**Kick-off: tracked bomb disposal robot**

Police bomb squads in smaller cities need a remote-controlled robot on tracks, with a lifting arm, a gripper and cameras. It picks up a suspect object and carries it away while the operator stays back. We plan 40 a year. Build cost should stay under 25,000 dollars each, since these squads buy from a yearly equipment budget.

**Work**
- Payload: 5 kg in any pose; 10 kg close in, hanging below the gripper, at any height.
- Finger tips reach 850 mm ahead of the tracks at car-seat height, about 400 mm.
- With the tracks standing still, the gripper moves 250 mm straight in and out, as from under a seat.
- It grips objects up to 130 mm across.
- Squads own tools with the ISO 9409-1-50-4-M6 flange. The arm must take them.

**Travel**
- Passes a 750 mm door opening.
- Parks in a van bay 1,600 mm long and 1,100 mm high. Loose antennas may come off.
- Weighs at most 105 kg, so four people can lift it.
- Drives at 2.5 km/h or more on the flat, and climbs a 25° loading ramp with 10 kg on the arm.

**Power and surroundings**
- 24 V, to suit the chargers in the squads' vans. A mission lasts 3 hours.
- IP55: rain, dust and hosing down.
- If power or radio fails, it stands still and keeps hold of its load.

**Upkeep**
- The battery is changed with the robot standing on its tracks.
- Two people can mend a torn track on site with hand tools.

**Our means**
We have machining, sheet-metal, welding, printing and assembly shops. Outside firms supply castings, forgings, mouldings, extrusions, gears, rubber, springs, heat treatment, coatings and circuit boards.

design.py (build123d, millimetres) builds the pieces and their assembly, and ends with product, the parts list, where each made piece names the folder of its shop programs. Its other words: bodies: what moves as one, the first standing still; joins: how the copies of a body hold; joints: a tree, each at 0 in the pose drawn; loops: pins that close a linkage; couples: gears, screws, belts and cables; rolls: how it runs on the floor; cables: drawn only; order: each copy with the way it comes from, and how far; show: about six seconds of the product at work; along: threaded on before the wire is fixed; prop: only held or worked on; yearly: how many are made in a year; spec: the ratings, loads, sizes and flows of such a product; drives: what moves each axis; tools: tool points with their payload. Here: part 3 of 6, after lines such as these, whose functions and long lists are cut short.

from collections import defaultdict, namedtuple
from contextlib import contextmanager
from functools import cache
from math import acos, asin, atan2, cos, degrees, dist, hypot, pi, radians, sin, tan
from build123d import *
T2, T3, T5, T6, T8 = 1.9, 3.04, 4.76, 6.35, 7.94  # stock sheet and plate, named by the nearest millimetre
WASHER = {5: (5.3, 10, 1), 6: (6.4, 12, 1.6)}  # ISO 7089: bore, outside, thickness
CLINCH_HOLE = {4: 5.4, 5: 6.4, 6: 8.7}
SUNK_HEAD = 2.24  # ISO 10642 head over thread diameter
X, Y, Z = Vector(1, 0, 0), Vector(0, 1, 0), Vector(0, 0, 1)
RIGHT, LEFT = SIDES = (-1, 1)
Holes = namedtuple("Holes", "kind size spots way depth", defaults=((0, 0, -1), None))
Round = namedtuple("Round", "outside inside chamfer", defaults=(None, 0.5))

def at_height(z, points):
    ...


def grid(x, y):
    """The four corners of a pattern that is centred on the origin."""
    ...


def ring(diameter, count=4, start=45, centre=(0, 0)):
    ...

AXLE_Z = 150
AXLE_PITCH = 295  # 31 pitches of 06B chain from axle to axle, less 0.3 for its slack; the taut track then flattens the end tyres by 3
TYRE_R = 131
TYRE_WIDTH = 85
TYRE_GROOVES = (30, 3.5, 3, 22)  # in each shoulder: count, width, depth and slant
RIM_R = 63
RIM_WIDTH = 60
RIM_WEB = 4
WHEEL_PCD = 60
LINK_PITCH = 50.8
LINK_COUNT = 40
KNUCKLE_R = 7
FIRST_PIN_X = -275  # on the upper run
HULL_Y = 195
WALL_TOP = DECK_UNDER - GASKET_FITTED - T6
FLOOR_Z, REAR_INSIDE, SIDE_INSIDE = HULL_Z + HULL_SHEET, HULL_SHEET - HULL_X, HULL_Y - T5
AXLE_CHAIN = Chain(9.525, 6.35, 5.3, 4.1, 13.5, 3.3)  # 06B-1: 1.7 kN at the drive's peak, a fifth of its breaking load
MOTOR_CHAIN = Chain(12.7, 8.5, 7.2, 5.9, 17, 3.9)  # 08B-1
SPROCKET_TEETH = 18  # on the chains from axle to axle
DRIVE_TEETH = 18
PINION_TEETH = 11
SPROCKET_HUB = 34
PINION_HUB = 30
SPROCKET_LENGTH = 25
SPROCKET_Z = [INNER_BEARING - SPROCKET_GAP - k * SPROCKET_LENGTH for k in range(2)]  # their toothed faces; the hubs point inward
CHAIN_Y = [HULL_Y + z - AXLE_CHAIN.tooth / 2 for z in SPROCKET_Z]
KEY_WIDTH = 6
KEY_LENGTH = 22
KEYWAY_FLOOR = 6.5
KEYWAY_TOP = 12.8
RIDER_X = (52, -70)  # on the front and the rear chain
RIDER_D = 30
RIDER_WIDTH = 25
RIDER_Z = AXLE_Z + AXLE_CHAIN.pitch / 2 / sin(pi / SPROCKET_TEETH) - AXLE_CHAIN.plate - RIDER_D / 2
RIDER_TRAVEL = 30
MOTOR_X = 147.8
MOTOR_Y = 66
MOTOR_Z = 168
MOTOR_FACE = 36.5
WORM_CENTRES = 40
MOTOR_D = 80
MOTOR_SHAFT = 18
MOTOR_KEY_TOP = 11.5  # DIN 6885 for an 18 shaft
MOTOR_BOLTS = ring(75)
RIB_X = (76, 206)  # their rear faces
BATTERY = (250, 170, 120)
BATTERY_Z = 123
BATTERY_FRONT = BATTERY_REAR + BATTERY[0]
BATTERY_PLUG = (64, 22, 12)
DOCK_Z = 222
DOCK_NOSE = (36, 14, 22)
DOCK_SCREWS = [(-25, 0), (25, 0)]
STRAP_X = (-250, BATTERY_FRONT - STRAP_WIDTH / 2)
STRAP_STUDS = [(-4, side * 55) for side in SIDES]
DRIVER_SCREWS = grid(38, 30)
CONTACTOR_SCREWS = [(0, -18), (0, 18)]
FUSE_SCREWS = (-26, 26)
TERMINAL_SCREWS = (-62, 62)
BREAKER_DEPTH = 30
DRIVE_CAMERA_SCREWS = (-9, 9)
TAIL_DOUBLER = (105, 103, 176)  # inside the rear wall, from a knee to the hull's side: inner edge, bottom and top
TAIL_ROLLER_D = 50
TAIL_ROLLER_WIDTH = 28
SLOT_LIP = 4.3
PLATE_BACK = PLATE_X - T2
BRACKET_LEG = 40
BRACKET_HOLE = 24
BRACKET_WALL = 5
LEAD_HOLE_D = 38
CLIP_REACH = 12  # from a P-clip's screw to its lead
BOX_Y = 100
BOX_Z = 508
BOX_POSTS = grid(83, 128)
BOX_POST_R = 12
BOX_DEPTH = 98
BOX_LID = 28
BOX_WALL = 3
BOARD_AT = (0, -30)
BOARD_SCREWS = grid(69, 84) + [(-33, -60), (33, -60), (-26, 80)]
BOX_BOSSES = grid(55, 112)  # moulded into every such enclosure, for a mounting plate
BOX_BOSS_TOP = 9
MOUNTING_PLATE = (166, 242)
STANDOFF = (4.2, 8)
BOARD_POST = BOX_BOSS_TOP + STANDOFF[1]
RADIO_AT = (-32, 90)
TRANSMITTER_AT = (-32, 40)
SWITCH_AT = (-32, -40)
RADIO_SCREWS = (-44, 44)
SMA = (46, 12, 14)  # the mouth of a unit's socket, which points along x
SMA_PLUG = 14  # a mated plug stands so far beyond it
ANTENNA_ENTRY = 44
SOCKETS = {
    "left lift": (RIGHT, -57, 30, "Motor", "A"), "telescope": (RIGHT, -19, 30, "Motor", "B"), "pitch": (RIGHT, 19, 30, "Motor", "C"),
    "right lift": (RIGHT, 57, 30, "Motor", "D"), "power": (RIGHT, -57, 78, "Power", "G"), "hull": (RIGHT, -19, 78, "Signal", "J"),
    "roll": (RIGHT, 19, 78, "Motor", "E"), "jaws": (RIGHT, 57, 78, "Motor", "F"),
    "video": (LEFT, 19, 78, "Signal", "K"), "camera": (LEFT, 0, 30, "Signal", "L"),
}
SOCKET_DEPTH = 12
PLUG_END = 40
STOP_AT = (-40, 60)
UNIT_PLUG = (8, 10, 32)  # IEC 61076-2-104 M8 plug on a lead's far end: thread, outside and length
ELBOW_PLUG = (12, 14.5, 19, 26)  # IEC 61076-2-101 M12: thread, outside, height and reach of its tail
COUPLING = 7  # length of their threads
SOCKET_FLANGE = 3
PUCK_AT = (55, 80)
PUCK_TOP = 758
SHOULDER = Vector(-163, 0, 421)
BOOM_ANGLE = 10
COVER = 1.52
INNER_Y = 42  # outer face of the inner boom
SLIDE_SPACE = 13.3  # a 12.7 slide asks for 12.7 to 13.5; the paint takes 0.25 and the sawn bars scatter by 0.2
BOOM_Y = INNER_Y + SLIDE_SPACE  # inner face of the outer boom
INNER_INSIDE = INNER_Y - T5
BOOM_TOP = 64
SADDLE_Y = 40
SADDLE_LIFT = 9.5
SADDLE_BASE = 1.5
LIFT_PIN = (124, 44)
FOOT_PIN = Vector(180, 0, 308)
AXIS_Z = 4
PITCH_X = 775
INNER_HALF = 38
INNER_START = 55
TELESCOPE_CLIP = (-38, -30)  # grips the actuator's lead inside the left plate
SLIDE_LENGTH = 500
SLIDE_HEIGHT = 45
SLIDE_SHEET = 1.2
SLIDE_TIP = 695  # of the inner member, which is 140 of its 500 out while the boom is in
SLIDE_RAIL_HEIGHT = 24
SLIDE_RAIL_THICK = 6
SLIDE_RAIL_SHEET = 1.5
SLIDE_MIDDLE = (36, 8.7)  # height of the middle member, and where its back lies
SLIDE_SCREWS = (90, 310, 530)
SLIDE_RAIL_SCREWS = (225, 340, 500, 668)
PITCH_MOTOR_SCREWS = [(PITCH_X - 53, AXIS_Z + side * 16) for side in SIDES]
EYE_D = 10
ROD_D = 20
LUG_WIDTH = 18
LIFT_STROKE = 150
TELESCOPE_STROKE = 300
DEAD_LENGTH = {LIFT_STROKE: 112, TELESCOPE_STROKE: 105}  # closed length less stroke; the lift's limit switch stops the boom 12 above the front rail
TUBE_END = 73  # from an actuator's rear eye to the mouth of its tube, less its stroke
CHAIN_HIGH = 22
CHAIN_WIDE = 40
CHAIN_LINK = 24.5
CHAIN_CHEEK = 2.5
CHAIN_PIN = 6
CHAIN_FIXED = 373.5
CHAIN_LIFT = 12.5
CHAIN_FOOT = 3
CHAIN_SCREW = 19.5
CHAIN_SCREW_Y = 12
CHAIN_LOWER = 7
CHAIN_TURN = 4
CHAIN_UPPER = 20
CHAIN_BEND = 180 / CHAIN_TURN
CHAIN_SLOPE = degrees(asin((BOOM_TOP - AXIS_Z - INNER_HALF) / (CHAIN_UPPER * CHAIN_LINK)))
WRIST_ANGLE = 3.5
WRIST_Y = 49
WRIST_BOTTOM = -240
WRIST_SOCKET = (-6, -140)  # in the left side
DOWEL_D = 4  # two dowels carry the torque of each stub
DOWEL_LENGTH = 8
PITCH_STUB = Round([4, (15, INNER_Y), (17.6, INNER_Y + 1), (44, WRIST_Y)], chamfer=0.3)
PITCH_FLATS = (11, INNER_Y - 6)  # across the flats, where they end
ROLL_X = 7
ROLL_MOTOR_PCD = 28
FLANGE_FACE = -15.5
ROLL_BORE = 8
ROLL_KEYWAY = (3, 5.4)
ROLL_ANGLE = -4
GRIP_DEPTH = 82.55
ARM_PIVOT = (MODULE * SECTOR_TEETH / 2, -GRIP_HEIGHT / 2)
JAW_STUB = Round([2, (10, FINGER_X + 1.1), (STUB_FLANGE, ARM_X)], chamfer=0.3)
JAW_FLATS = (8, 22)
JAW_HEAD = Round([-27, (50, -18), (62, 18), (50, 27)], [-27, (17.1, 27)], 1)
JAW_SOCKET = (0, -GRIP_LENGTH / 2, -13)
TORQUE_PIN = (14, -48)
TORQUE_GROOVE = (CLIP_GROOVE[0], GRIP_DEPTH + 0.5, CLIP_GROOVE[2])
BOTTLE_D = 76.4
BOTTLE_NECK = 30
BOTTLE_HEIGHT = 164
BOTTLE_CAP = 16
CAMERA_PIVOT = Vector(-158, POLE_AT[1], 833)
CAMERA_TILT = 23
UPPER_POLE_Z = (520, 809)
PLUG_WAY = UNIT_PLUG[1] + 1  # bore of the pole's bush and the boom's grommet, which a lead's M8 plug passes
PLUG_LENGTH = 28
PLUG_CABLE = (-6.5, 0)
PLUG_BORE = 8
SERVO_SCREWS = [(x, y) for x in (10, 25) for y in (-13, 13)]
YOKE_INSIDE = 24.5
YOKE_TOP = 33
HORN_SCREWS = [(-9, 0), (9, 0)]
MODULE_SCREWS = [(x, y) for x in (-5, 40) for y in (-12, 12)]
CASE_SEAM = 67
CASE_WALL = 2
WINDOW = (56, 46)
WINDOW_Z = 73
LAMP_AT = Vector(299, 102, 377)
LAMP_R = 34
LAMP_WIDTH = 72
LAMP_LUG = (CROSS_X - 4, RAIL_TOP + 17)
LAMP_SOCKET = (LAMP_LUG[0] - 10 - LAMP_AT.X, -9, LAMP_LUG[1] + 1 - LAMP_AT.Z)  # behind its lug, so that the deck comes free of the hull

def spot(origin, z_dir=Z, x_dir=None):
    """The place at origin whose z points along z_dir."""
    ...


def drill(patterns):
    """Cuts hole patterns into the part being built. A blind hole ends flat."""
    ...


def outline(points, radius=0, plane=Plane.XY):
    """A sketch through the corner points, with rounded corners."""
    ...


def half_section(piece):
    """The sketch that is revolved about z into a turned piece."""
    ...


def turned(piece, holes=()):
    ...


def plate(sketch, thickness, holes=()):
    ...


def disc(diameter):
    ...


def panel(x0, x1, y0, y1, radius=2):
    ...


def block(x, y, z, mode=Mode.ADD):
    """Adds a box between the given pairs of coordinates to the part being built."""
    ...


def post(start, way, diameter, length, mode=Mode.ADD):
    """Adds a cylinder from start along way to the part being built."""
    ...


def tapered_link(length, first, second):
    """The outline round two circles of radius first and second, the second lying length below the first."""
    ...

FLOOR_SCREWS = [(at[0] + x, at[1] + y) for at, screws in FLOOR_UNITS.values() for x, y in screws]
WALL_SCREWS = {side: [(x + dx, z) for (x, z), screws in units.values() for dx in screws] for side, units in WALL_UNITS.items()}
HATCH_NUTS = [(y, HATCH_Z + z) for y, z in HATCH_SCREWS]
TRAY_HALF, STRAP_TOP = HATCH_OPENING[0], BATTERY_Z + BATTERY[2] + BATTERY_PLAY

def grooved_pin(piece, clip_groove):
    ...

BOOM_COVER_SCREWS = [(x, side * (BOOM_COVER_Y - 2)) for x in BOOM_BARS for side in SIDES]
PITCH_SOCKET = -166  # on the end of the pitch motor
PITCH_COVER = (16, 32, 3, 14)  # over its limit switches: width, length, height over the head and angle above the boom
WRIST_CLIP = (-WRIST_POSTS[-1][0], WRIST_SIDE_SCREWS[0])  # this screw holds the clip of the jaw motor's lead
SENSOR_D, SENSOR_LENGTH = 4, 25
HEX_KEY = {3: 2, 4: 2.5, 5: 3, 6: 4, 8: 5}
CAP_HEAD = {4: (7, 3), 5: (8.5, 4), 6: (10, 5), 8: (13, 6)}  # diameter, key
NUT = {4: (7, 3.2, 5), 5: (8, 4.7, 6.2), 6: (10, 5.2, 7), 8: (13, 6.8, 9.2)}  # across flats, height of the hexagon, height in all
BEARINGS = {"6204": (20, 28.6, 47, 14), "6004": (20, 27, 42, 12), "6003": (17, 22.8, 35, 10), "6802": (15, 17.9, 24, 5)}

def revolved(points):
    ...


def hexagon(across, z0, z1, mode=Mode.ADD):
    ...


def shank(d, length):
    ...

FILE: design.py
@cache
def make_cap_screw(d, length):
    across, key = CAP_HEAD[d]
    with BuildPart() as screw:
        revolved([*shank(d, length), (d / 2, 0), (across / 2, 0), (across / 2, 0.9 * d), (0.45 * across, d), (0, d)])
        hexagon(key, 0.45 * d, d, Mode.SUBTRACT)
    return screw.part


@cache
def make_sunk_screw(d, length):
    head = SUNK_HEAD * d / 2
    with BuildPart() as screw:
        revolved([*shank(d, length), (d / 2, d / 2 - head), (head, 0), (0, 0)])
        hexagon(HEX_KEY[d], -0.44 * d, 0, Mode.SUBTRACT)
    return screw.part


@cache
def make_hex_bolt(d, length):
    with BuildPart() as bolt:
        revolved([*shank(d, length), (d / 2, 0), (0, 0)])
        hexagon(NUT[d][0], 0, 0.66 * d)
    return bolt.part


@cache
def make_tapping_screw(d, length):
    with BuildPart() as screw:
        revolved([(0, -length), (0.1 * d, -length), (d / 2, 0.8 * d - length), (d / 2, 0), (0.95 * d, 0), (0.95 * d, 0.48 * d), (0.63 * d, 0.83 * d),
                  (0, 0.83 * d)])
        with Locations((0, 0, 0.83 * d)):
            for turn in (0, 90):
                Box(d, 0.2 * d, 0.9 * d, rotation=(0, 0, turn), mode=Mode.SUBTRACT)
    return screw.part


@cache
def make_lock_nut(d):
    across, body, high = NUT[d]
    with BuildPart() as nut:
        hexagon(across, 0, body)
        revolved([(0, body), (0.47 * across, body), (0.4 * across, high), (0, high)])
        Hole(d / 2)
    return nut.part


@cache
def make_thin_nut(d, across, high):
    with BuildPart() as nut:
        hexagon(across, 0, high)
        Hole(d / 2)
    return nut.part


def annulus(bore, outside, z0, z1):
    return turned(Round([z0, (outside, z1)], [z0, (bore, z1)], 0))


@cache
def make_ring(bore, outside, high):
    return annulus(bore, outside, 0, high)


def make_washer(d):
    return make_ring(*WASHER[d])


@cache
def make_clinch_nut(d):
    across, high = {4: (7.9, 2), 5: (8.7, 2), 6: (11, 4)}[d]
    return turned(Round([-0.9, (CLINCH_HOLE[d], 0), (across, high)], [-0.9, (d, high)], 0))


@cache
def make_inner_ring(size):
    bore, split, _, width = BEARINGS[size]
    return annulus(bore, split, 0, width)


@cache
def make_outer_ring(size):
    _, split, outside, width = BEARINGS[size]
    shield, rim = split / 2 + 0.05, (outside + split) / 4 + (outside - split) / 10
    with BuildPart() as part:
        revolved([(shield, 0.3), (rim, 0.3), (rim, 0), (outside / 2, 0), (outside / 2, width), (rim, width), (rim, width - 0.3),
                  (shield, width - 0.3)])
    return part.part


@cache
def make_dowel(d, length):
    return turned(Round([0, (d, length)], chamfer=d / 10))


@cache
def make_stud(d, length):
    with BuildPart() as stud:
        post((0, 0, 0), Z, d, length)
        chamfer(stud.edges().sort_by(Axis.Z)[-1], 0.6)
    return stud.part


@cache
def make_key():
    with BuildPart() as key:
        with BuildSketch(Plane.YZ.offset(KEYWAY_FLOOR)):
            SlotOverall(KEY_LENGTH, KEY_WIDTH, rotation=90)
        extrude(amount=KEY_WIDTH)
    return key.part


@cache
def make_e_clip(groove, outside, thickness):
    with BuildPart() as clip:
        with BuildSketch():
            Circle(outside / 2)
            Circle(groove / 2, mode=Mode.SUBTRACT)
            Rectangle(outside, 0.8 * groove, align=(Align.MIN, Align.CENTER), mode=Mode.SUBTRACT)
        extrude(amount=thickness)
    return clip.part


@cache
def make_slot_nut():
    """z = 0 is the profile's face; the nut runs along x."""
    with BuildPart() as nut:
        block((-9, 9), (-3.9, 3.9), (-SLOT_LIP, -1))
        block((-9, 9), (-6.8, 6.8), (-SLOT_LIP - 5.5, -SLOT_LIP))
        Hole(3)
    return nut.part


@cache
def make_gland(d):
    across, cap, high = {12: (15, 16.8, 22), 16: (19, 21.3, 25)}[d]
    with BuildPart() as gland:
        revolved([(0, -8), (d / 2, -8), (d / 2, 0), (0.48 * d, 0), (0.48 * d, 5.5), (cap / 2, 5.5), (cap / 2, high - 5),
                  (0.36 * cap, high), (0, high)])
        hexagon(across, 0, 3.5)
        Hole({12: 6.5, 16: 10}[d] / 2)
    return gland.part


@cache
def make_grommet():
    return turned(Round([-2, (PLUG_WAY + 7, 0), (PLUG_WAY + 4, COVER), (PLUG_WAY + 8, COVER + 2)], [-2, (PLUG_WAY, COVER + 2)], 0.4))


@cache
def make_plate_grommet():
    return turned(Round([-2, (LEAD_HOLE_D + 4, 0), (LEAD_HOLE_D, T2), (LEAD_HOLE_D + 4, T2 + 2)], [-2, (LEAD_HOLE_D - 6, T2 + 2)], 0.4))


@cache
def make_cable_bush(bore):
    return turned(Round([0, (bore + 1.04, T3), (bore + 2.6, T3 + 1)], [0, (bore, T3 + 1)], 0.2))


@cache
def make_corner_bracket():
    with BuildPart() as bracket:
        extrude(outline([(0, 0), (BRACKET_LEG, 0), (BRACKET_LEG, BRACKET_WALL), (BRACKET_WALL, BRACKET_LEG), (0, BRACKET_LEG)], plane=Plane.XZ),
                17, both=True)
        block((BRACKET_WALL, BRACKET_LEG), (-14, 14), (BRACKET_WALL, BRACKET_LEG), Mode.SUBTRACT)
        drill([Holes("clear", 6, [(BRACKET_HOLE, 0, 0)], Z, BRACKET_WALL), Holes("clear", 6, [(0, 0, BRACKET_HOLE)], X, BRACKET_WALL)])
    return bracket.part


# ================================================================ bought: wheels, chains and motors
@cache
def make_tyre():
    half, bead = TYRE_WIDTH / 2, RIM_WIDTH / 2 - 4
    count, width, depth, slant = TYRE_GROOVES
    with BuildPart() as tyre:
        with BuildSketch(Plane.XZ):
            with BuildLine():
                for side in SIDES:
                    Polyline((RIM_R + 4, side * (bead - 7)), (RIM_R - 10, side * (bead - 7)), (RIM_R - 10, side * bead), (RIM_R + 1, side * bead))
                    ThreePointArc((RIM_R + 1, side * bead), (94, side * half), (TYRE_R - 8, side * 30))
                    ThreePointArc((RIM_R + 4, side * (bead - 7)), (94, side * (half - 7)), (TYRE_R - 14, side * 24))
                ThreePointArc((TYRE_R - 8, -30), (TYRE_R, 0), (TYRE_R - 8, 30))
                ThreePointArc((TYRE_R - 14, -24), (TYRE_R - 8, 0), (TYRE_R - 14, 24))
            make_face()
        revolve(axis=Axis.Z)
        for side in SIDES:  # staggered grooves slant from the shoulders toward the crown
            with PolarLocations(0, count, start_angle=side * 90 / count), Locations(Location((TYRE_R - 5, 0, side * 26), (side * slant, 0, 0))):
                Box(22, width, 42, mode=Mode.SUBTRACT)
        with BuildSketch(Plane.XZ):  # the carcass under them
            with BuildLine():
                for side in SIDES:
                    Polyline((TYRE_R - 7 - depth, side * 28), (TYRE_R - 18, side * 35), (TYRE_R - 20, side * 33), (TYRE_R - 17, side * 24))
                ThreePointArc((TYRE_R - 7 - depth, -28), (TYRE_R - depth, 0), (TYRE_R - 7 - depth, 28))
                ThreePointArc((TYRE_R - 17, -24), (TYRE_R - 9, 0), (TYRE_R - 17, 24))
            make_face()
        revolve(axis=Axis.Z)
    return tyre.part


@cache
def make_rim():
    """Two pressed halves, bolted back to back."""
    web, half, seat, flange = RIM_WEB / 2, RIM_WIDTH / 2, RIM_R - 10, RIM_WIDTH / 2 - 4
    face = [(17.2, web), (41, web), (seat - 5, 9), (seat - 2.5, flange - 1), (seat, flange + 2), (RIM_R - 3, flange + 2), (RIM_R - 1, half),
            (RIM_R, half - 1),
            (RIM_R - 1, flange), (seat, flange), (seat, flange - 8), (seat - 3, 8), (42, 0.5)]
    with BuildPart() as rim:
        revolved(face + [(r, -z) for r, z in face[::-1]])
        drill([Holes("clear", 8, at_height(web, ring(WHEEL_PCD)))])
        post((0, 42, web + 1), (0, -0.2, 1), 6, 20)  # valve
    return rim.part


def pitch_radius(chain, teeth):
    return chain.pitch / 2 / sin(pi / teeth)


def tooth_tip(chain):
    """How far the teeth stand beyond the pitch circle."""
    return 0.35 * chain.roller


def sprocket(chain, teeth, hub, bore, key_top):
    """Its toothed face lies on z = 0."""
    tip = pitch_radius(chain, teeth) + tooth_tip(chain)
    with BuildPart() as part:
        with BuildSketch():
            Circle(tip)
            with PolarLocations(tip, teeth):
                SlotCenterToCenter(2 * tooth_tip(chain), chain.roller + 0.2, mode=Mode.SUBTRACT)
        extrude(amount=chain.tooth)
        post((0, 0, 0), Z, hub, SPROCKET_LENGTH)
        Hole(bore / 2 + 0.01)
        block((0, key_top), (-KEY_WIDTH / 2, KEY_WIDTH / 2), (0, SPROCKET_LENGTH), Mode.SUBTRACT)
    return part.part


@cache
def make_sprocket():
    return sprocket(AXLE_CHAIN, SPROCKET_TEETH, SPROCKET_HUB, 20, KEYWAY_TOP)


@cache
def make_drive_sprocket():
    return sprocket(MOTOR_CHAIN, DRIVE_TEETH, SPROCKET_HUB, 20, KEYWAY_TOP)


PINION_Y = HULL_Y + SPROCKET_Z[1] - MOTOR_Y  # its outer face, from the gearbox's middle


@cache
def make_pinion():
    return sprocket(MOTOR_CHAIN, PINION_TEETH, PINION_HUB, MOTOR_SHAFT, MOTOR_KEY_TOP + 0.3)


def roller_chain(chain, centres, first, second):
    def band(grow):
        return tapered_link(centres, pitch_radius(chain, first) + grow, pitch_radius(chain, second) + grow).rotate(Axis.Z, 90)

    with BuildPart() as part:
        extrude(band(chain.plate), chain.width / 2, dir=Z, both=True)
        extrude(band(-chain.plate), chain.width / 2, dir=Z, both=True, mode=Mode.SUBTRACT)
        extrude(band(tooth_tip(chain)), chain.tooth / 2 + 0.25, dir=Z, both=True, mode=Mode.SUBTRACT)
    return part.part


MOTOR_CENTRES = hypot(AXLE_PITCH - MOTOR_X, MOTOR_Z - AXLE_Z)


@cache
def make_axle_chain():
    return roller_chain(AXLE_CHAIN, AXLE_PITCH, SPROCKET_TEETH, SPROCKET_TEETH)


@cache
def make_motor_chain():
    return roller_chain(MOTOR_CHAIN, MOTOR_CENTRES, DRIVE_TEETH, PINION_TEETH)


@cache
def make_chain_rider():
    """The chain's side plates slide on it, and its ridge runs between them."""
    flank = (RIDER_WIDTH - AXLE_CHAIN.tooth) / 2
    return turned(Round([0, (RIDER_D, flank), (RIDER_D + 1.8, RIDER_WIDTH - flank), (RIDER_D, RIDER_WIDTH)], [0, (8.2, RIDER_WIDTH)]))


@cache
def make_track_motor():
    """Size 040 worm box, motor and brake; the output runs along y."""
    with BuildPart() as motor:
        extrude(outline([(-50, -50), (50, -50), (50, 71.5), (-50, 71.5)], 8, Plane.XZ), MOTOR_FACE, both=True)
        for start, diameter, length in ((-42, 60, 28), (-70, MOTOR_D, 122), (-192, 72, 36)):
            post((start, 0, WORM_CENTRES), -X, diameter, length)
        post((0, -MOTOR_FACE, 0), Y, PINION_HUB + 0.1, 2 * MOTOR_FACE, Mode.SUBTRACT)
        drill([Holes("tap", 6, [(x, side * MOTOR_FACE, z) for x, z in MOTOR_BOLTS], -side * Y, 11) for side in SIDES])
    return motor.part


@cache
def make_track_motor_shaft():
    with BuildPart() as shaft:
        post((0, 0, -MOTOR_FACE), Z, PINION_HUB, PINION_Y - SPROCKET_LENGTH + MOTOR_FACE)
        post((0, 0, 0), Z, MOTOR_SHAFT, PINION_Y - 0.5)
        block((0, MOTOR_KEY_TOP), (-KEY_WIDTH / 2, KEY_WIDTH / 2), (PINION_Y - 22, PINION_Y - 3))  # its key
        drill([Holes("tap", 6, [(0, 0, PINION_Y - 0.5)], depth=14)])
    return shaft.part


def actuator_case(stroke):
    """The rear eye lies at the origin, the rod leaves along x, the motor lies above the tube."""
    mouth = stroke + TUBE_END
    with BuildPart() as case:
        with BuildSketch(Plane.XZ):
            with Locations((5, 0)):
                SlotOverall(30, 20)
        extrude(amount=LUG_WIDTH / 2, both=True)
        with BuildSketch(Plane.YZ.offset(14)):
            with Locations((0, 18)):
                RectangleRounded(40, 78, 16)
        extrude(amount=24)
        with BuildSketch(Plane.YZ.offset(38)):  # the fluted tube
            with Locations((0, -1)):
                RectangleRounded(34, 36, 10)
            with Locations(*grid(17.5, 6), (-6, -19.5), (6, -19.5)):
                Circle(1.6, mode=Mode.SUBTRACT)
        extrude(amount=mouth - 38)
        post((mouth, 0, 0), X, 26, 3)
        post((38, 0, 37), X, 38, 76)
        chamfer(case.edges().filter_by(GeomType.CIRCLE).filter_by(lambda edge: abs(edge.center().X - 114) < 0.1), 1.5)
        post((40, 0, 0), X, ROD_D + 0.1, mouth, Mode.SUBTRACT)
        drill([Holes("plain", EYE_D + 0.05, [(0, -LUG_WIDTH / 2, 0)], Y, LUG_WIDTH)])
    return case.part


def actuator_rod(stroke):
    with BuildPart() as rod:
        post((11, 0, 0), -X, ROD_D, stroke + DEAD_LENGTH[stroke] - 31)
        chamfer(rod.edges().filter_by(GeomType.CIRCLE), 1.5)
        drill([Holes("plain", EYE_D + 0.05, [(0, -ROD_D / 2, 0)], Y, ROD_D)])
    return rod.part


@cache
def make_lift_actuator():
    return actuator_case(LIFT_STROKE)


@cache
def make_lift_rod():
    return actuator_rod(LIFT_STROKE)


@cache
def make_telescope_actuator():
    return actuator_case(TELESCOPE_STROKE)


@cache
def make_telescope_rod():
    return actuator_rod(TELESCOPE_STROKE)


def mirrored(flank, x):
    """A section across the slide at x, from the corners of one half."""
    return outline(flank + [(-y, z) for y, z in flank[::-1]], plane=Plane.YZ.offset(x))


@cache
def make_slide_channel():
    """The rolled outer member with its rows of balls and its plain 6.4 holes; z runs outward from the inner boom's side."""
    half, race, back = SLIDE_HEIGHT / 2, SLIDE_MIDDLE[0] / 2 + 0.05, SLIDE_SPACE - SLIDE_SHEET
    flank = [(half, SLIDE_SPACE), (half, 2), (race - 1.5, 2), (race - 1.5, 2.95), (race, 2.95), (race, SLIDE_MIDDLE[1] + 0.05),
             (race - 1.5, SLIDE_MIDDLE[1] + 0.05), (race - 1.5, back)]
    with BuildPart() as channel:
        extrude(mirrored(flank, INNER_START), SLIDE_LENGTH, dir=X)
        drill([Holes("plain", CLINCH_HOLE[5], [(x, 0, SLIDE_SPACE) for x in SLIDE_SCREWS]),
               Holes("plain", 9, [(x, 0, SLIDE_SPACE) for x in SLIDE_RAIL_SCREWS[:-1]])])
    return channel.part


@cache
def make_slide_rail():
    """The inner member."""
    half, (height, back) = SLIDE_RAIL_HEIGHT / 2, SLIDE_MIDDLE
    inner = [(half - 1.5, 0), (half, 1.5), (half, SLIDE_RAIL_THICK), (half - 2, SLIDE_RAIL_THICK), (half - 2, SLIDE_RAIL_SHEET)]
    middle = [(height / 2, back), (height / 2, 3), (half - 0.5, 3), (half - 0.5, back - SLIDE_SHEET)]
    with BuildPart() as rail:
        extrude(mirrored(inner, SLIDE_TIP - SLIDE_LENGTH), SLIDE_LENGTH, dir=X)
        extrude(mirrored(middle, INNER_START), SLIDE_LENGTH, dir=X)
        block((SLIDE_TIP - 3, SLIDE_TIP), (4 - half, half - 4), (0, SLIDE_RAIL_SHEET), Mode.SUBTRACT)  # the notch of its end stop
        drill([Holes("clear", 4, [(x, 0, 0) for x in SLIDE_RAIL_SCREWS], Z, SLIDE_RAIL_SHEET),
               Holes("plain", 9, [(x, 0, back) for x in SLIDE_RAIL_SCREWS[:-1]], depth=SLIDE_SHEET),
               Holes("plain", 9.5, [(x, 0, back) for x in SLIDE_SCREWS])])
    return rail.part


def hollow_output(outside, half, piece, flats):
    """The output of a gearmotor along z, with a two-flat bore."""
    with BuildPart() as output:
        post((0, 0, -half), Z, piece.outside[1][0] + 2.8, 2 * half)
        post((0, 0, 1 - half), Z, outside, 2 * half - 2)
        with BuildSketch():
            Circle(piece.outside[1][0] / 2 + 0.02)
            Rectangle(flats[0] + 0.04, 30, mode=Mode.INTERSECT)
        extrude(amount=half, both=True, mode=Mode.SUBTRACT)
        for end in SIDES:
            if half > flats[1]:
                post((0, 0, end * (flats[1] - 0.3)), end * Z, piece.outside[1][0] + 0.04, half, Mode.SUBTRACT)
    return output.part


@cache
def make_pitch_motor():
    """The round head holds a size 20 strain wave set, 70 across, and the worm stage that turns its wave generator."""
    bosses, half = [(x - PITCH_X, z - AXIS_Z) for x, z in PITCH_MOTOR_SCREWS], INNER_INSIDE - 3
    with BuildPart() as motor:
        post((0, -half, 0), Y, 2 * INNER_HALF, 2 * half)
        chamfer(motor.edges().filter_by(GeomType.CIRCLE), 2)
        block((-62, 0), (-25, 25), (-33, 33))
        for x, z in bosses:
            post((x, -INNER_INSIDE, z), Y, 12, 2 * INNER_INSIDE)
        post((PITCH_SOCKET, 0, 0), X, 42, -62 - PITCH_SOCKET)
        post((PITCH_SOCKET, 0, 0), -X, UNIT_PLUG[0], COUPLING)
        post((0, -half, 0), Y, 24.1, 2 * half, Mode.SUBTRACT)
        drill([Holes("tap", 5, [(x, side * INNER_INSIDE, z) for x, z in bosses], -side * Y, 12) for side in SIDES])
    return motor.part


@cache
def make_pitch_cover():
    width, length, high, angle = PITCH_COVER
    with BuildPart() as cover:
        with BuildSketch(Plane.YZ.rotated((0, -angle, 0))):
            RectangleRounded(width, length, 2)
        extrude(amount=INNER_HALF + high)
        post((0, -width, 0), Y, 2 * INNER_HALF, 2 * width, Mode.SUBTRACT)
    return cover.part


@cache
def make_pitch_output():
    return hollow_output(24, INNER_Y - BEARINGS["6802"][3], PITCH_STUB, PITCH_FLATS)


@cache
def make_roll_motor():
    with BuildPart() as motor:
        revolve(half_section(Round([-2, (17.96, 0), (36, 42), (35, 92), (32, 108), (30, 116)])), Axis.Z)  # gear, motor, brake and encoder
        revolve(half_section(Round([-2, (ROLL_BORE + 0.05, 10), (12.05, 18.05)], chamfer=0)), Axis.Z, mode=Mode.SUBTRACT)
        drill([Holes("tap", 3, at_height(0, ring(ROLL_MOTOR_PCD)), Z, 8)])
    return motor.part


@cache
def make_roll_output():
    with BuildPart() as shaft:
        post((0, 0, 18), -Z, ROLL_BORE - 0.02, 39)
        post((0, 0, 18), -Z, 12, 8)  # its collar, behind the gear's bearing
        block((0, ROLL_KEYWAY[1] - 0.2), (0.01 - ROLL_KEYWAY[0] / 2, ROLL_KEYWAY[0] / 2 - 0.01), (-19.5, -3.5))  # its key
    return shaft.part


@cache
def make_home_sensor():
    return turned(Round([0, (SENSOR_D, SENSOR_LENGTH)], chamfer=0.3))


@cache
def make_jaw_motor():
    """The round head holds a size 17 strain wave set, 60 across, and its worm stage; the torque arm lies under the motor."""
    (y, z), motor_z = (-ARM_PIVOT[0], ARM_PIVOT[1]), ARM_PIVOT[1] + 12.5
    with BuildPart() as motor:
        with Locations(spot((0, y, z), X)):
            add(turned(JAW_HEAD))
        post((0, y + 20, motor_z), Y, 34, 70)
        with BuildSketch(Plane.YZ):
            add(panel(y + 20, TORQUE_PIN[0] + 12, TORQUE_PIN[1] - 10, motor_z, 6))
            with Locations(TORQUE_PIN):
                SlotCenterToCenter(2, EYE_D + 0.05, mode=Mode.SUBTRACT)
        extrude(amount=14, both=True)
        post(JAW_SOCKET, Y, 16, 24)
        post(JAW_SOCKET, -Y, ELBOW_PLUG[0], COUPLING)
    return motor.part


@cache
def make_jaw_output():
    return hollow_output(17, 29, JAW_STUB, JAW_FLATS)


@cache
def make_torque_pin():
    return grooved_pin(Round([-2.5, (15, 0), (EYE_D - 0.05, GRIP_DEPTH + 3.5)], chamfer=0.4), TORQUE_GROOVE)


@cache
def make_jaw_bearing():
    return turned(Round([-4, (12.04, 0), (17, 1)], [-4, (10.05, 1)], 0.2))


@cache
def make_tilt_servo():
    floor = UPPER_POLE_Z[1] + T3 - CAMERA_PIVOT.Z
    with BuildPart() as servo:
        block((-11, 30), (-20, 20), (floor, 10))
        fillet(servo.edges().filter_by(Axis.Y).group_by(Axis.Z)[-1], 4)
        post((0, -20, 0), Y, 8.05, 40, Mode.SUBTRACT)
        drill([Holes("tap", 3, at_height(floor, SERVO_SCREWS), Z, 8)])
    return servo.part


@cache
def make_servo_horns():
    with BuildPart() as horns:
        post((0, -YOKE_INSIDE, 0), Y, 8, 2 * YOKE_INSIDE)
        for side in SIDES:
            post((0, side * YOKE_INSIDE, 0), -side * Y, 24, 4.3)
            drill([Holes("tap", 5, [(0, side * YOKE_INSIDE, 0)], -side * Y, 10)])
        drill([Holes("tap", 3, [(x, YOKE_INSIDE, z) for x, z in HORN_SCREWS], -Y, 4.3)])
    return horns.part


def chain_cheeks(sketch, inner):
    """Adds a pair of side plates to the cable chain's part being built; those of an outer link lie over those of an inner one."""
    outside = CHAIN_WIDE / 2 - inner * (CHAIN_CHEEK + 0.2)
    for side in SIDES:
        extrude(sketch.moved(Location((0, side * outside, 0))), CHAIN_CHEEK, dir=-side * Y)
    return outside


def chain_pins(places):
    for x in places:
        for side in SIDES:
            post((x, side * CHAIN_WIDE / 2, 0), -side * Y, CHAIN_PIN, CHAIN_CHEEK + 1)


def chain_link(inner):
    with BuildSketch(Plane.XZ) as cheek:
        with Locations((CHAIN_LINK / 2, 0)):
            SlotCenterToCenter(CHAIN_LINK, CHAIN_HIGH)
    with BuildPart() as link:
        half = chain_cheeks(cheek.sketch, inner)
        with Locations(*[(CHAIN_LINK / 2, 0, side * (CHAIN_HIGH - CHAIN_CHEEK) / 2) for side in SIDES]):
            Box(9, 2 * half, CHAIN_CHEEK)  # crossbars
        if inner:
            chain_pins((0, CHAIN_LINK))
        else:
            drill([Holes("plain", CHAIN_PIN + 0.2, [(x, half, 0) for x in (0, CHAIN_LINK)], -Y)])
    return link.part


@cache
def make_inner_chain_link():
    return chain_link(True)


@cache
def make_outer_chain_link():
    return chain_link(False)


@cache
def make_chain_bracket():
    """The origin lies on its pin."""
    with BuildSketch(Plane.XZ) as cheek:
        Circle(CHAIN_HIGH / 2)
        with Locations((0, -CHAIN_LIFT)):
            Rectangle(14, CHAIN_LIFT, align=(Align.MIN, Align.MIN))
    with BuildPart() as bracket:
        half = chain_cheeks(cheek.sketch, True)
        chain_pins([0])
        block((6, CHAIN_SCREW + 7), (-half, half), (-CHAIN_LIFT, CHAIN_FOOT - CHAIN_LIFT))
        drill([Holes("clear", 4, [(CHAIN_SCREW, side * CHAIN_SCREW_Y, CHAIN_FOOT - CHAIN_LIFT) for side in SIDES], depth=CHAIN_FOOT)])
    return bracket.part


@cache
def make_cable_saddle():
    """Lies under a cover screw, with its tie drawn round the leads; y points outward."""
    middle = SADDLE_Y - BOOM_COVER_SCREWS[-1][1]
    with BuildPart() as saddle:
        block((-6, 12), (middle - 11, middle + 11), (0, SADDLE_BASE))
        block((7, 12), (middle - 4, middle + 4), (0, SADDLE_LIFT - 4.5))
        with BuildSketch(Plane.YZ.offset(7)):
            with Locations((middle, SADDLE_LIFT)):
                SlotOverall(20, 10.4)
                SlotOverall(17.6, 8, mode=Mode.SUBTRACT)
        extrude(amount=5)
        drill([Holes("clear", 4, [(0, 0, SADDLE_BASE)], depth=SADDLE_BASE)])
    return saddle.part


@cache
def make_tail_roller():
    with BuildPart() as roller:
        post((0, 0, 1), Z, TAIL_ROLLER_D, TAIL_ROLLER_WIDTH - 2)
        fillet(roller.edges().filter_by(GeomType.CIRCLE), 5)
        revolve(half_section(Round([0, (30.4, 3.2), (12.1, TAIL_ROLLER_WIDTH - 3.2), (30.4, TAIL_ROLLER_WIDTH)], chamfer=0)), Axis.Z,
                mode=Mode.SUBTRACT)
    return roller.part


@cache
def make_roller_core():
    return turned(Round([0, (30, 3), (12, TAIL_ROLLER_WIDTH - 3), (30, TAIL_ROLLER_WIDTH)], [0, (8.1, TAIL_ROLLER_WIDTH)], 0.3))


# ================================================================ bought: electrics
def cased_unit(size, screws, d=4):
    """A unit that stands on z = 0, with tapped holes in its base."""
    with BuildSketch() as sketch:
        RectangleRounded(*size[:2], 3)
    extrude(sketch.sketch, size[2])
    drill([Holes("tap", d, at_height(0, screws), Z, 8)])


@cache
def make_battery():
    """The origin lies under its rear face, which has a grip; the outlet is sunk into its front."""
    (long, wide, high), (nose_wide, nose_high, nose_long), outlet = BATTERY, DOCK_NOSE, DOCK_Z - BATTERY_Z
    with BuildPart() as battery:
        block((0, long), (-wide / 2, wide / 2), (0, high))
        fillet(battery.edges(), 5)
        block((0, 22), (-45, 45), (high - 42, high - 20), Mode.SUBTRACT)
        block((6, 22), (-45, 45), (high - 20, high - 8), Mode.SUBTRACT)
        block((long - 4, long), (-32, 32), (outlet - 11, outlet + 11), Mode.SUBTRACT)
        with BuildSketch(Plane.YZ.offset(long)):
            with Locations((0, outlet)):
                RectangleRounded(nose_wide + 0.2, nose_high + 0.2, 3)
        extrude(amount=-nose_long, mode=Mode.SUBTRACT)
    return battery.part

@cache
def make_battery_plug():
    """Its nose floats by 2 each way, and finds the pack's outlet by its chamfer."""
    with BuildPart() as plug:
        cased_unit(BATTERY_PLUG, DOCK_SCREWS)
        with BuildSketch():
            RectangleRounded(*DOCK_NOSE[:2], 3)
        extrude(amount=-DOCK_NOSE[2])
        chamfer(plug.edges().group_by(Axis.Z)[0], 2.5)
    return plug.part


@cache
def make_return_diode():
    with BuildPart() as diode:
        cased_unit((22, 48, 16), CONTACTOR_SCREWS)
        for side in SIDES:
            post((0, side * 11, 16), Z, 8, 8)
    return diode.part


@cache
def make_track_driver():
    with BuildPart() as driver:
        cased_unit((90, 72, 14), DRIVER_SCREWS)
        with Locations((8, 0, 14)), GridLocations(8, 0, 8, 1):
            Box(2.5, 68, 14, align=(Align.CENTER, Align.CENTER, Align.MIN))  # fins
        block((-43, -29), (-33, 33), (14, 30))  # terminals
    return driver.part


@cache
def make_contactor():
    with BuildPart() as contactor:
        cased_unit((44, 52, 10), CONTACTOR_SCREWS)
        post((0, 0, 10), Z, 40, 46)
        for side in SIDES:
            post((0, side * 11, 56), Z, 8, 10)
    return contactor.part


@cache
def make_stud_block():
    """The bolt-down base with two studs that the main fuse and the minus bar share."""
    with BuildPart() as fuse:
        cased_unit((68, 28, 24), [(x, 0) for x in FUSE_SCREWS])
        for side in SIDES:
            post((side * 22, 0, 24), Z, 8, 8)
    return fuse.part


@cache
def make_terminal_strip():
    with BuildPart() as strip:
        cased_unit((140, 34, 12), [(x, 0) for x in TERMINAL_SCREWS])
        with Locations((0, 0, 12)), GridLocations(9, 0, 13, 1):
            Box(8, 30, 14, align=(Align.CENTER, Align.CENTER, Align.MIN))
    return strip.part


@cache
def make_isolator():
    with BuildPart() as isolator:
        revolve(half_section(Round([-34, (44, 0), (22, 14), (14, 20)])), Axis.Z)
        block((-10, 10), (-3, 3), (20, 36))  # its key
    return isolator.part


@cache
def make_breaker():
    with BuildPart() as breaker:
        block((-13, 13), (-8, 8), (4 - BREAKER_DEPTH, 0))
        for side in SIDES:  # screw terminals
            post((side * 8, 0, -BREAKER_DEPTH), Z, 8, 4)
        revolve(half_section(Round([0, (12, 10), (6, 16)], chamfer=0)), Axis.Z)  # bush and reset button
    return breaker.part


@cache
def make_socket():
    return turned(Round([-SOCKET_DEPTH, (14, -8), (16, 0), (20, 3), (12, 11)]))


@cache
def make_plug():
    with BuildPart() as plug:
        revolve(half_section(Round([3, (19, 16), (16, PLUG_END)])), Axis.Z)
        post((0, 0, 3), Z, 12, 9, Mode.SUBTRACT)
    return plug.part


@cache
def make_unit_plug():
    thread, outside, length = UNIT_PLUG
    with BuildPart() as plug:
        revolve(half_section(Round([0, (outside, 22), (outside - 1.5, length)], chamfer=0.3)), Axis.Z)
        post((0, 0, 0), Z, thread, COUPLING + 1, Mode.SUBTRACT)
    return plug.part


@cache
def make_head_socket():
    """Bonded into the pole plug's bore, which it seals."""
    return turned(Round([-8, (PLUG_BORE - 0.1, 0), (UNIT_PLUG[1], SOCKET_FLANGE), (UNIT_PLUG[0], SOCKET_FLANGE + COUPLING)], chamfer=0.3))


@cache
def make_wrist_socket():
    return turned(Round([-11, (12, 0), (17, SOCKET_FLANGE), (ELBOW_PLUG[0], SOCKET_FLANGE + COUPLING)]))


@cache
def make_wrist_plug():
    thread, outside, high, reach = ELBOW_PLUG
    with BuildPart() as plug:
        revolve(half_section(Round([0, (outside, high + 7)])), Axis.Z)
        post((0, 0, high), X, 11, reach)
        post((0, 0, 0), Z, thread, COUPLING + 1, Mode.SUBTRACT)
    return plug.part


@cache
def make_antenna_plug():
    """The origin lies in the mouth of its socket."""
    with BuildPart() as plug:
        hexagon(8, -5, 3)
        post((0, 0, 3), Z, 5, SMA_PLUG - 3)
        post((0, 0, 0.6), -Z, 6.35, 6, Mode.SUBTRACT)
    return plug.part


@cache
def make_charge_socket():
    return turned(Round([-18, (14, -13), (16, 0), (21, 3), (18, 14)]))


@cache
def make_stop_button():
    with BuildPart() as button:
        revolve(half_section(Round([-42, (21, -12), (22, 0), (30, 8), (18, 16), (40, 28)])), Axis.Z)
        fillet(button.edges().filter_by(GeomType.CIRCLE).sort_by(Axis.Z)[-1], 0.5)
    return button.part


BOX_HALF = (BOX_POSTS[-1][0] + BOX_POST_R - 5, BOX_POSTS[-1][1] + BOX_POST_R - 5)  # the walls lie back from the corner posts


def enclosure(side):
    """z runs rearward from the rear plate; x runs to the robot's right. Its supplier drills and taps the entries."""
    with BuildPart() as box:
        block((-BOX_HALF[0], BOX_HALF[0]), (-BOX_HALF[1], BOX_HALF[1]), (0, BOX_DEPTH))
        block((BOX_WALL - BOX_HALF[0], BOX_HALF[0] - BOX_WALL), (6 - BOX_HALF[1], BOX_HALF[1] - 6), (BOX_WALL, BOX_DEPTH), Mode.SUBTRACT)
        for x, y in BOX_POSTS:
            post((x, y, 0), Z, 2 * BOX_POST_R, BOX_DEPTH)
        drill([Holes("tap", 5, at_height(0, BOX_POSTS), Z, 14), Holes("tap", 5, at_height(BOX_DEPTH, BOX_POSTS), depth=16)])
        drill([Holes("tap", 16, bottom_entries(side), Y, 6), Holes("tap", 12, [top_entry(side)], -Y, 6)])
        for x, y in BOX_BOSSES:
            post((x, y, BOX_WALL), Z, 10, BOX_BOSS_TOP - BOX_WALL)
        drill([Holes("tap", 4, at_height(BOX_BOSS_TOP, BOX_BOSSES), depth=7.5)])
    return box.part


def bottom_entries(side):
    return [(x, -BOX_HALF[1], depth) for box, x, depth, *_ in SOCKETS.values() if box == side]


def top_entry(side):
    return (ANTENNA_ENTRY, BOX_HALF[1], BOARD_POST + SMA[2]) if side == RIGHT else (PUCK_AT[0], BOX_HALF[1], PUCK_AT[1])


def standoffs(side):
    if side == RIGHT:
        return [(RADIO_AT[0] + x, RADIO_AT[1]) for x in RADIO_SCREWS] + [(BOARD_AT[0] + x, BOARD_AT[1] + y) for x, y in BOARD_SCREWS]
    return [(x + dx, y) for x, y in (TRANSMITTER_AT, SWITCH_AT) for dx in RADIO_SCREWS]


def mounting_plate(side, windows):
    """Lies on the enclosure's four bosses, and carries the electronics on clinched stand-offs"""
    with BuildSketch() as sketch:
        Rectangle(*MOUNTING_PLATE)
        with Locations(*BOX_POSTS):
            Circle(BOX_POST_R + 1, mode=Mode.SUBTRACT)
        for window in windows:
            add(panel(*window, 8), mode=Mode.SUBTRACT)
    return plate(sketch.sketch, T2, [Holes("clear", 4, at_height(T2, BOX_BOSSES)), Holes("plain", STANDOFF[0], at_height(T2, standoffs(side)))])


@cache
def make_control_plate():
    return mounting_plate(RIGHT, [(-54, 54, -74, 36)])


@cache
def make_video_plate():
    return mounting_plate(LEFT, [(-62, 62, -98, -52), (-62, 62, -28, 28), (-62, 62, 52, 98)])


@cache
def make_control_box():
    return enclosure(RIGHT)


@cache
def make_video_box():
    return enclosure(LEFT)


def enclosure_lid(holes):
    x, y = BOX_HALF[0] + 4, BOX_HALF[1] + 4
    with BuildPart() as lid:
        with BuildSketch():
            RectangleRounded(2 * x, 2 * y, BOX_POST_R - 1)
        extrude(amount=BOX_LID)
        fillet(lid.edges().group_by(Axis.Z)[-1], 4)
        with BuildSketch():
            Rectangle(2 * (BOX_HALF[0] - BOX_WALL), 2 * (BOX_HALF[1] - 6))
            with Locations(*BOX_POSTS):
                Circle(BOX_POST_R, mode=Mode.SUBTRACT)
        extrude(amount=BOX_LID - BOX_WALL, mode=Mode.SUBTRACT)
        drill([Holes("clear", 5, at_height(BOX_LID, BOX_POSTS)), Holes("plain", 10, at_height(BOX_LID, BOX_POSTS), depth=10), *holes])
    return lid.part


@cache
def make_control_box_lid():
    return enclosure_lid([Holes("plain", 22.3, at_height(BOX_LID, [STOP_AT]))])


@cache
def make_video_box_lid():
    return enclosure_lid([])


@cache
def make_radio_unit():
    """The flanged case that the radio, the video transmitter and the video switch share."""
    with BuildPart() as case:
        block((-50, 50), (-21, 21), (0, 2))
        block((-38, 38), (-21, 21), (0, 24))
        post(SMA, -X, 6.35, 8)  # SMA socket, 1/4-36
        drill([Holes("clear", 3, [(x, 0, 2) for x in RADIO_SCREWS])])
    return case.part


@cache
def make_cable_clip(bore, reach=CLIP_REACH):
    middle = (-6, reach, bore / 2 + 2)
    with BuildPart() as clip:
        block((-6, 6), (-6, reach - 1), (0, 2))
        post(middle, X, bore + 4, 12)
        drill([Holes("clear", 5, [(0, 0, 2)]), Holes("plain", bore, [middle], X, 12)])
    return clip.part


WHIP = [(8, 18), (6, 70), (2.5, 126), (5, 224), (2.5, 252), (4, 256)]  # diameter and top of each length


@cache
def make_antenna_base():
    with BuildPart() as base:
        revolved([(0, 4), (12.55, 4), (12.55, 0), (15, 0), (15, 5), (WHIP[0][0] / 2, WHIP[0][1]), (WHIP[1][0] / 2, WHIP[0][1]),
                  (WHIP[1][0] / 2 - 0.5, WHIP[1][1]), (0, WHIP[1][1])])
    return base.part


@cache
def make_magnet():
    return plate(disc(25), 4)


@cache
def make_whip():
    return turned(Round([WHIP[1][1], *WHIP[4:]], chamfer=0))


@cache
def make_whip_coil():
    return annulus(WHIP[2][0], WHIP[3][0], WHIP[2][1], WHIP[3][1])


PUCK_HIGH = PUCK_TOP - BOX_Z - BOX_HALF[1]


@cache
def make_puck_stem():
    return turned(Round([-10, (12, 0), (16, 5), (5, PUCK_HIGH - 13)], chamfer=0.3))


@cache
def make_puck():
    return turned(Round([PUCK_HIGH - 13, (32, PUCK_HIGH)], chamfer=2))


@cache
def make_lamp():
    lug = (LAMP_LUG[0] - LAMP_AT.X, LAMP_LUG[1] - LAMP_AT.Z)
    with BuildPart() as lamp:
        with BuildSketch(Plane.XZ):
            Circle(LAMP_R)
            with Locations((12, 0)):
                RectangleRounded(40, 2 * LAMP_R - 4, 4)
            with Locations((LAMP_R + 22, 0)):
                Circle(LAMP_R, mode=Mode.SUBTRACT)
        extrude(amount=LAMP_WIDTH / 2, both=True)
        with Locations((-LAMP_R, 0, 0)), GridLocations(0, 9, 1, 7):
            Box(28, 4, 2 * LAMP_R, mode=Mode.SUBTRACT)  # between the cooling fins
        with BuildSketch(Plane.XZ):
            with Locations((lug[0], lug[1] + 8)):
                SlotOverall(36, 20, rotation=90)
        extrude(amount=18)
        post(Vector(LAMP_SOCKET) + 2 * X, -X, UNIT_PLUG[0], COUPLING + 2)
        block((12, LAMP_R), (4 - LAMP_WIDTH / 2, LAMP_WIDTH / 2 - 4), (-25, 25), Mode.SUBTRACT)
        drill([Holes("tap", 6, [(lug[0], 0, lug[1])], -Y, 13)])
    return lamp.part


@cache
def make_lamp_lens():
    with BuildPart() as lens:
        block((12, 22), (4 - LAMP_WIDTH / 2, LAMP_WIDTH / 2 - 4), (-25, 25))
        with Locations(*[spot((22, y, z), X) for y in (-20, 0, 20) for z in (-12, 12)]):
            Cone(9, 5, 3, align=(Align.CENTER, Align.CENTER, Align.MIN))  # one lens to each diode
    return lens.part


@cache
def make_drive_camera():
    with BuildPart() as camera:
        cased_unit((28, 28, 16), [(x, 0) for x in DRIVE_CAMERA_SCREWS], 3)
        post((0, 0, 16), Z, 15, 9)
        post((0, 0, 25), -Z, 10, 2, Mode.SUBTRACT)
    return camera.part


@cache
def make_camera_module():
    floor = YOKE_TOP + CASE_WALL
    with BuildPart() as module:
        block((-15, 62), (-24, 24), (floor, WINDOW_Z + 22))
        post((62, 0, WINDOW_Z), X, 38, 26)
        post((88, 0, WINDOW_Z), -X, 30, 3, Mode.SUBTRACT)
        drill([Holes("tap", 4, at_height(floor, MODULE_SCREWS), Z, 9)])
    return module.part


@cache
def make_camera_window():
    return plate(panel(1 - WINDOW[0] / 2, WINDOW[0] / 2 - 1, 1 - WINDOW[1] / 2, WINDOW[1] / 2 - 1, 5), 2)


@cache
def make_housing_latch():
    with BuildPart() as latch:
        block((-7, 7), (CASE_SEAM - 12, CASE_SEAM - 1), (0, 1.2))  # base
        block((-5, 5), (CASE_SEAM - 24, CASE_SEAM - 3), (1.2, 5))  # lever
        chamfer(latch.edges().filter_by(Axis.X).group_by(Axis.Z)[-1], 2)
        block((-3.5, 3.5), (CASE_SEAM + 1, CASE_SEAM + 5), (0, 4.5))  # catch on the lid
        with BuildSketch(Plane.XY.offset(2)):  # wire bail
            with Locations((0, CASE_SEAM - 4)):
                RectangleRounded(16, 21, 3)
                RectangleRounded(12.8, 17.8, 1.4, mode=Mode.SUBTRACT)
        extrude(amount=1.6)
    return latch.part


@cache
def make_bottle():
    r, neck = BOTTLE_D / 2, BOTTLE_NECK / 2
    with BuildPart() as bottle:
        with BuildSketch(Plane.XZ):
            with BuildLine():
                FilletPolyline((0, 0), (r, 0), (r, 118), (neck, 140), (neck, BOTTLE_HEIGHT), radius=7)
                Polyline((neck, BOTTLE_HEIGHT), (0, BOTTLE_HEIGHT), (0, 0))
            make_face()
        revolve(axis=Axis.Z)
    return bottle.part


@cache
def make_bottle_cap():
    with BuildPart() as cap:
        post((0, 0, BOTTLE_HEIGHT - BOTTLE_CAP), Z, BOTTLE_NECK + 4, BOTTLE_CAP + 2)
        fillet(cap.edges().sort_by(Axis.Z)[-1], 1.5)
        post((0, 0, BOTTLE_HEIGHT), -Z, BOTTLE_NECK, BOTTLE_CAP, Mode.SUBTRACT)
    return cap.part


# ================================================================ where each copy sits, on which body, and at which step it goes in
at, bodies, joins = defaultdict(list), defaultdict(list), []
bench = {"frame": Location(), "body": "hull", "steps": []}
FACING = Location((0, 0, 0), (0, 0, -90))  # sizes are given with x forward and y to the left; the robot stands facing -y


def point(frame, *local):
    return list((frame * Location(Vector(*local))).position)


def direction(frame, local):
    return [round(v, 6) for v in Vector(point(frame, local)) - frame.position]


def bench_way(local):
    return Vector(direction(FACING * bench["frame"], local))


@contextmanager
def on(frame=None, body=None):
    """Places and ways inside are in that frame, and the copies belong to that body."""
    before = dict(bench)
    bench.update(frame=frame or bench["frame"], body=body or bench["body"])
    yield
    bench.update(frame=before["frame"], body=before["body"])


@contextmanager
def aside(name, way, travel=300):
    """What is put inside is built aside, and then goes in as one, from way."""
    outer, words = bench["steps"], {"from": list(bench_way(way)), "travel": travel}
    bench["steps"] = []
    yield
    outer += [{"group": name, "steps": bench["steps"]}, {"put": ["@" + name], **words}]
    bench["steps"] = outer


def copy(piece, place, body=None):
    at[piece].append(FACING * bench["frame"] * place)
    bodies[body or bench["body"]].append(name := f"{piece}-{len(at[piece])}")
    return name


def step(names, way=None, travel=60, after=None, **words):
    """The copies come from way. after: the move, or the list of moves, that comes before that one, given as a way out."""
    if after is not None:
        moves = after if isinstance(after, list) else [after]
        words["path"] = [list(bench_way(way) * travel), *(list(bench_way(move.normalized()) * move.length) for move in moves)]
    elif way is not None and bench["steps"]:
        words.update({"from": list(bench_way(way)), "travel": travel})
    bench["steps"].append({"put": names, **words})
    return names


def put(piece, place, way=None, travel=60, body=None, **words):
    """One copy in a step of its own. It comes from way, or else along its own z."""
    return step([copy(piece, place, body)], direction(place, Z) if way is None else way, travel, **words)[0]


def unit(parts, way, travel=60):
    """The parts of one bought unit, each as (piece, place, body), in one step."""
    return step([copy(*part) for part in parts], way, travel)


def screws(piece, points, way, travel=None, **words):
    """Screws or nuts that bear on the points and come from way."""
    length = piece.rpartition("x")[2]
    travel = travel or (float(length) + 2 if length.replace(".", "").isdigit() else 14)
    return step([copy(piece, spot(p, way)) for p in points], way, travel, **words)


def slot_nuts(points, outward, along, travel):
    return step([copy("Slot nut", spot(p, outward, along)) for p in points], along, travel)


def bearing(size, place, outer_body, inner_body, way, seat, join="press"):
    outer, inner = unit([(f"Bearing {size} outer", place, outer_body), (f"Bearing {size} inner", place, inner_body)], way, 40)
    joins.append([outer, seat, join])
    return inner


def upright(side, inside, thickness, x=0, z=0):
    """The place of a plate in the x-z plane whose inner face lies at y = side * inside."""
    return spot((x, -inside if side == RIGHT else inside + thickness, z), -Y)


def across(side, y, points):
    return [(x, side * y, z) for x, z in points]


def track_pins(radius):
    """The pins of one track, each a pitch from the last along its path round the wheels, and how far the loop is from closing."""
    run, bend = 2 * AXLE_PITCH, pi * radius

    def path(s):
        half, s = divmod(s, run + bend)
        x, z = (s - AXLE_PITCH, radius) if s < run else (AXLE_PITCH + radius * sin((s - run) / radius), radius * cos((s - run) / radius))
        return (-x, AXLE_Z - z) if half % 2 else (x, AXLE_Z + z)

    marks = [FIRST_PIN_X + AXLE_PITCH]
    for _ in range(LINK_COUNT):
        s = marks[-1] + LINK_PITCH
        for _ in range(8):
            s += LINK_PITCH - dist(path(s), path(marks[-1]))
        marks.append(s)
    return [path(s) for s in marks[:-1]], marks[-1] - marks[0] - 2 * (run + bend)


TRACK_R = TYRE_R + KNUCKLE_R
for _ in range(6):
    TRACK_R += track_pins(TRACK_R)[1] / (2 * pi)
TRACK_PINS = track_pins(TRACK_R)[0]


def chain_headings(lower):
    """The way each link of the cable chain points, in degrees up from the boom's x, while so many links lie on the outer boom."""
    turn = [CHAIN_BEND * (k + 0.5) for k in range(CHAIN_TURN)]
    return [180] * lower + [180 - a for a in turn] + [0] * (CHAIN_LOWER - lower) + [-CHAIN_SLOPE] * CHAIN_UPPER + [-a for a in turn]


def chain_bend(k, lower):
    """The angle at the pin ahead of link k."""
    headings = [180, *chain_headings(lower)]
    return headings[k] - headings[k + 1]


def chain_body(k):
    """The links that roll through the loop move by themselves; the upper run carries itself and goes with the inner boom."""
    return "boom" if k < 0 else f"chain link {k + 1}" if k < CHAIN_ROLLING else "inner boom"


CHAIN_ROLLING, CHAIN_PLACES = CHAIN_LOWER + CHAIN_TURN, []
for heading in chain_headings(CHAIN_LOWER):
    chain_pin = point(CHAIN_PLACES[-1], CHAIN_LINK * X) if CHAIN_PLACES else (CHAIN_FIXED, 0, BOOM_TOP + CHAIN_LIFT)
    CHAIN_PLACES.append(Location(chain_pin, (0, -heading, 0)))

BOOM = Location(SHOULDER, (0, -BOOM_ANGLE, 0))
WRIST = Location(point(BOOM, PITCH_X, 0, AXIS_Z), (0, -WRIST_ANGLE, 0))
ROLL = WRIST * Location((ROLL_X, 0, WRIST_BOTTOM))
JAW_LEAD_CLIP = spot(*across(RIGHT, WRIST_Y + T3, [WRIST_CLIP]), -Y, Vector(3, 0, 4))
TELESCOPE_LEAD_CLIP = spot(*across(LEFT, BOOM_Y, [TELESCOPE_CLIP]), -Y, -X)
GRIPPER = ROLL * Location((0, 0, FLANGE_FACE), (0, 0, ROLL_ANGLE))
PITCH_PLUG = spot((PITCH_X + PITCH_SOCKET, 0, AXIS_Z), -X)
ROLL_PLUG = spot(*across(LEFT, WRIST_Y + T3 + SOCKET_FLANGE, [WRIST_SOCKET]), Y, Vector(2, 0, 1))
JAW_PLUG = spot(JAW_SOCKET, -Y, Vector(-3, 0, -1))
HEAD_SOCKET = spot((*PLUG_CABLE, -PLUG_LENGTH), -Z)
LAMP_PLUG = spot(LAMP_AT + Vector(LAMP_SOCKET), -X)
CAMERA = Location(CAMERA_PIVOT, (0, CAMERA_TILT, 0))
LIFT_EYE = Vector(point(BOOM, LIFT_PIN[0], 0, LIFT_PIN[1]))
LIFT_WAY = (LIFT_EYE - FOOT_PIN).normalized()
BOXES = {side: spot((PLATE_BACK, side * BOX_Y, BOX_Z), -X, -Y) for side in SIDES}
INTO_HULL = 250 * Z
couples, drive_units = [], {}


def antenna_socket(side):
    return Vector(*(RADIO_AT if side == RIGHT else TRANSMITTER_AT), BOARD_POST) + Vector(SMA)


def clinch(d, points, way, sheet, **words):
    joins.extend([nut, sheet, "press"] for nut in screws(f"Clinch nut M{d}", points, way, **words))


def dowels(points, seat):
    """Dowels that start at the points, pressed into the seat along -z."""
    joins.extend([dowel, seat, "press"] for dowel in screws(f"Dowel {DOWEL_D}x{DOWEL_LENGTH}", points, Z))


# The other screws through hull and deck go in with thread sealant, and every screw in metal that has no lock nut with thread locker.

# ---------------------------------------------------------------- hull, TIG welded
belly = put("Hull belly", Location())
clinch(6, [(REAR_INSIDE, y, z) for y, z in HATCH_NUTS], X, belly, travel=20, after=INTO_HULL)
hull_sides = [put(piece, upright(side, SIDE_INSIDE, T5), side * Y) for side, piece in zip(SIDES, ("Hull side", "Left hull side"))]
ribs = [put(piece, spot((x, 0, 0), X, Y), Z, 200) for piece, x in zip(("Motor rib", "Floor rib"), RIB_X)]
joins += [[rib, wall, "weld"] for rib in ribs for wall in (belly, *hull_sides)]
knees = []
for side, wall in zip(SIDES, hull_sides):
    motor_plate = put("Motor plate", upright(side, MOTOR_Y + MOTOR_FACE, T5), Z, 200)
    joins += [[motor_plate, other, "weld"] for other in (belly, *ribs)]
    for piece, x, y in zip(("Front rider mount", "Rear rider mount"), RIDER_X, CHAIN_Y):
        joins.append([put(piece, spot((x, side * (y + RIDER_WIDTH / 2), RIDER_Z + RIDER_TRAVEL / 2), side * Y), Z, 200), wall, "weld"])
    knees.append(put("Tail knee", upright(side, TAIL_DOUBLER[0] - T6, T6), Z, 200))
    doubler = put("Tail doubler", spot((REAR_INSIDE + (1 - side) * T8 / 2, 0, 0), side * X, side * Y), Z, 200)
    joins += [[knees[-1], belly, "weld"], *([doubler, other, "weld"] for other in (belly, wall, knees[-1]))]
with aside("battery bay", Z, 200):
    tray = put("Battery tray", Location())
    with aside("rear strap", Z, 160):
        straps = [put("Battery strap", Location((STRAP_X[0], 0, 0)))]
        strap_studs = [(STRAP_X[0] + x, y) for x, y in STRAP_STUDS]
        joins += [[put("Stud M5x12", Location((x, y, STRAP_TOP)), -Z, 20), straps[0], "press"] for x, y in strap_studs]
    straps.append(put("Battery strap", Location((STRAP_X[1], 0, 0)), travel=160))
    tray_end = put("Tray end", spot((BATTERY_FRONT, 0, 0), X, Y))
joins += [[tray, other, "weld"] for other in (belly, tray_end, *straps)] + [[tray_end, other, "weld"] for other in (belly, straps[1])]
hull_frame = put("Hull frame", Location((0, 0, WALL_TOP)))
joins += [[wall, belly, "weld"] for wall in hull_sides] + [[hull_frame, wall, "weld"] for wall in (belly, *hull_sides, *knees)]

# ---------------------------------------------------------------- tail
tail_rollers = {}
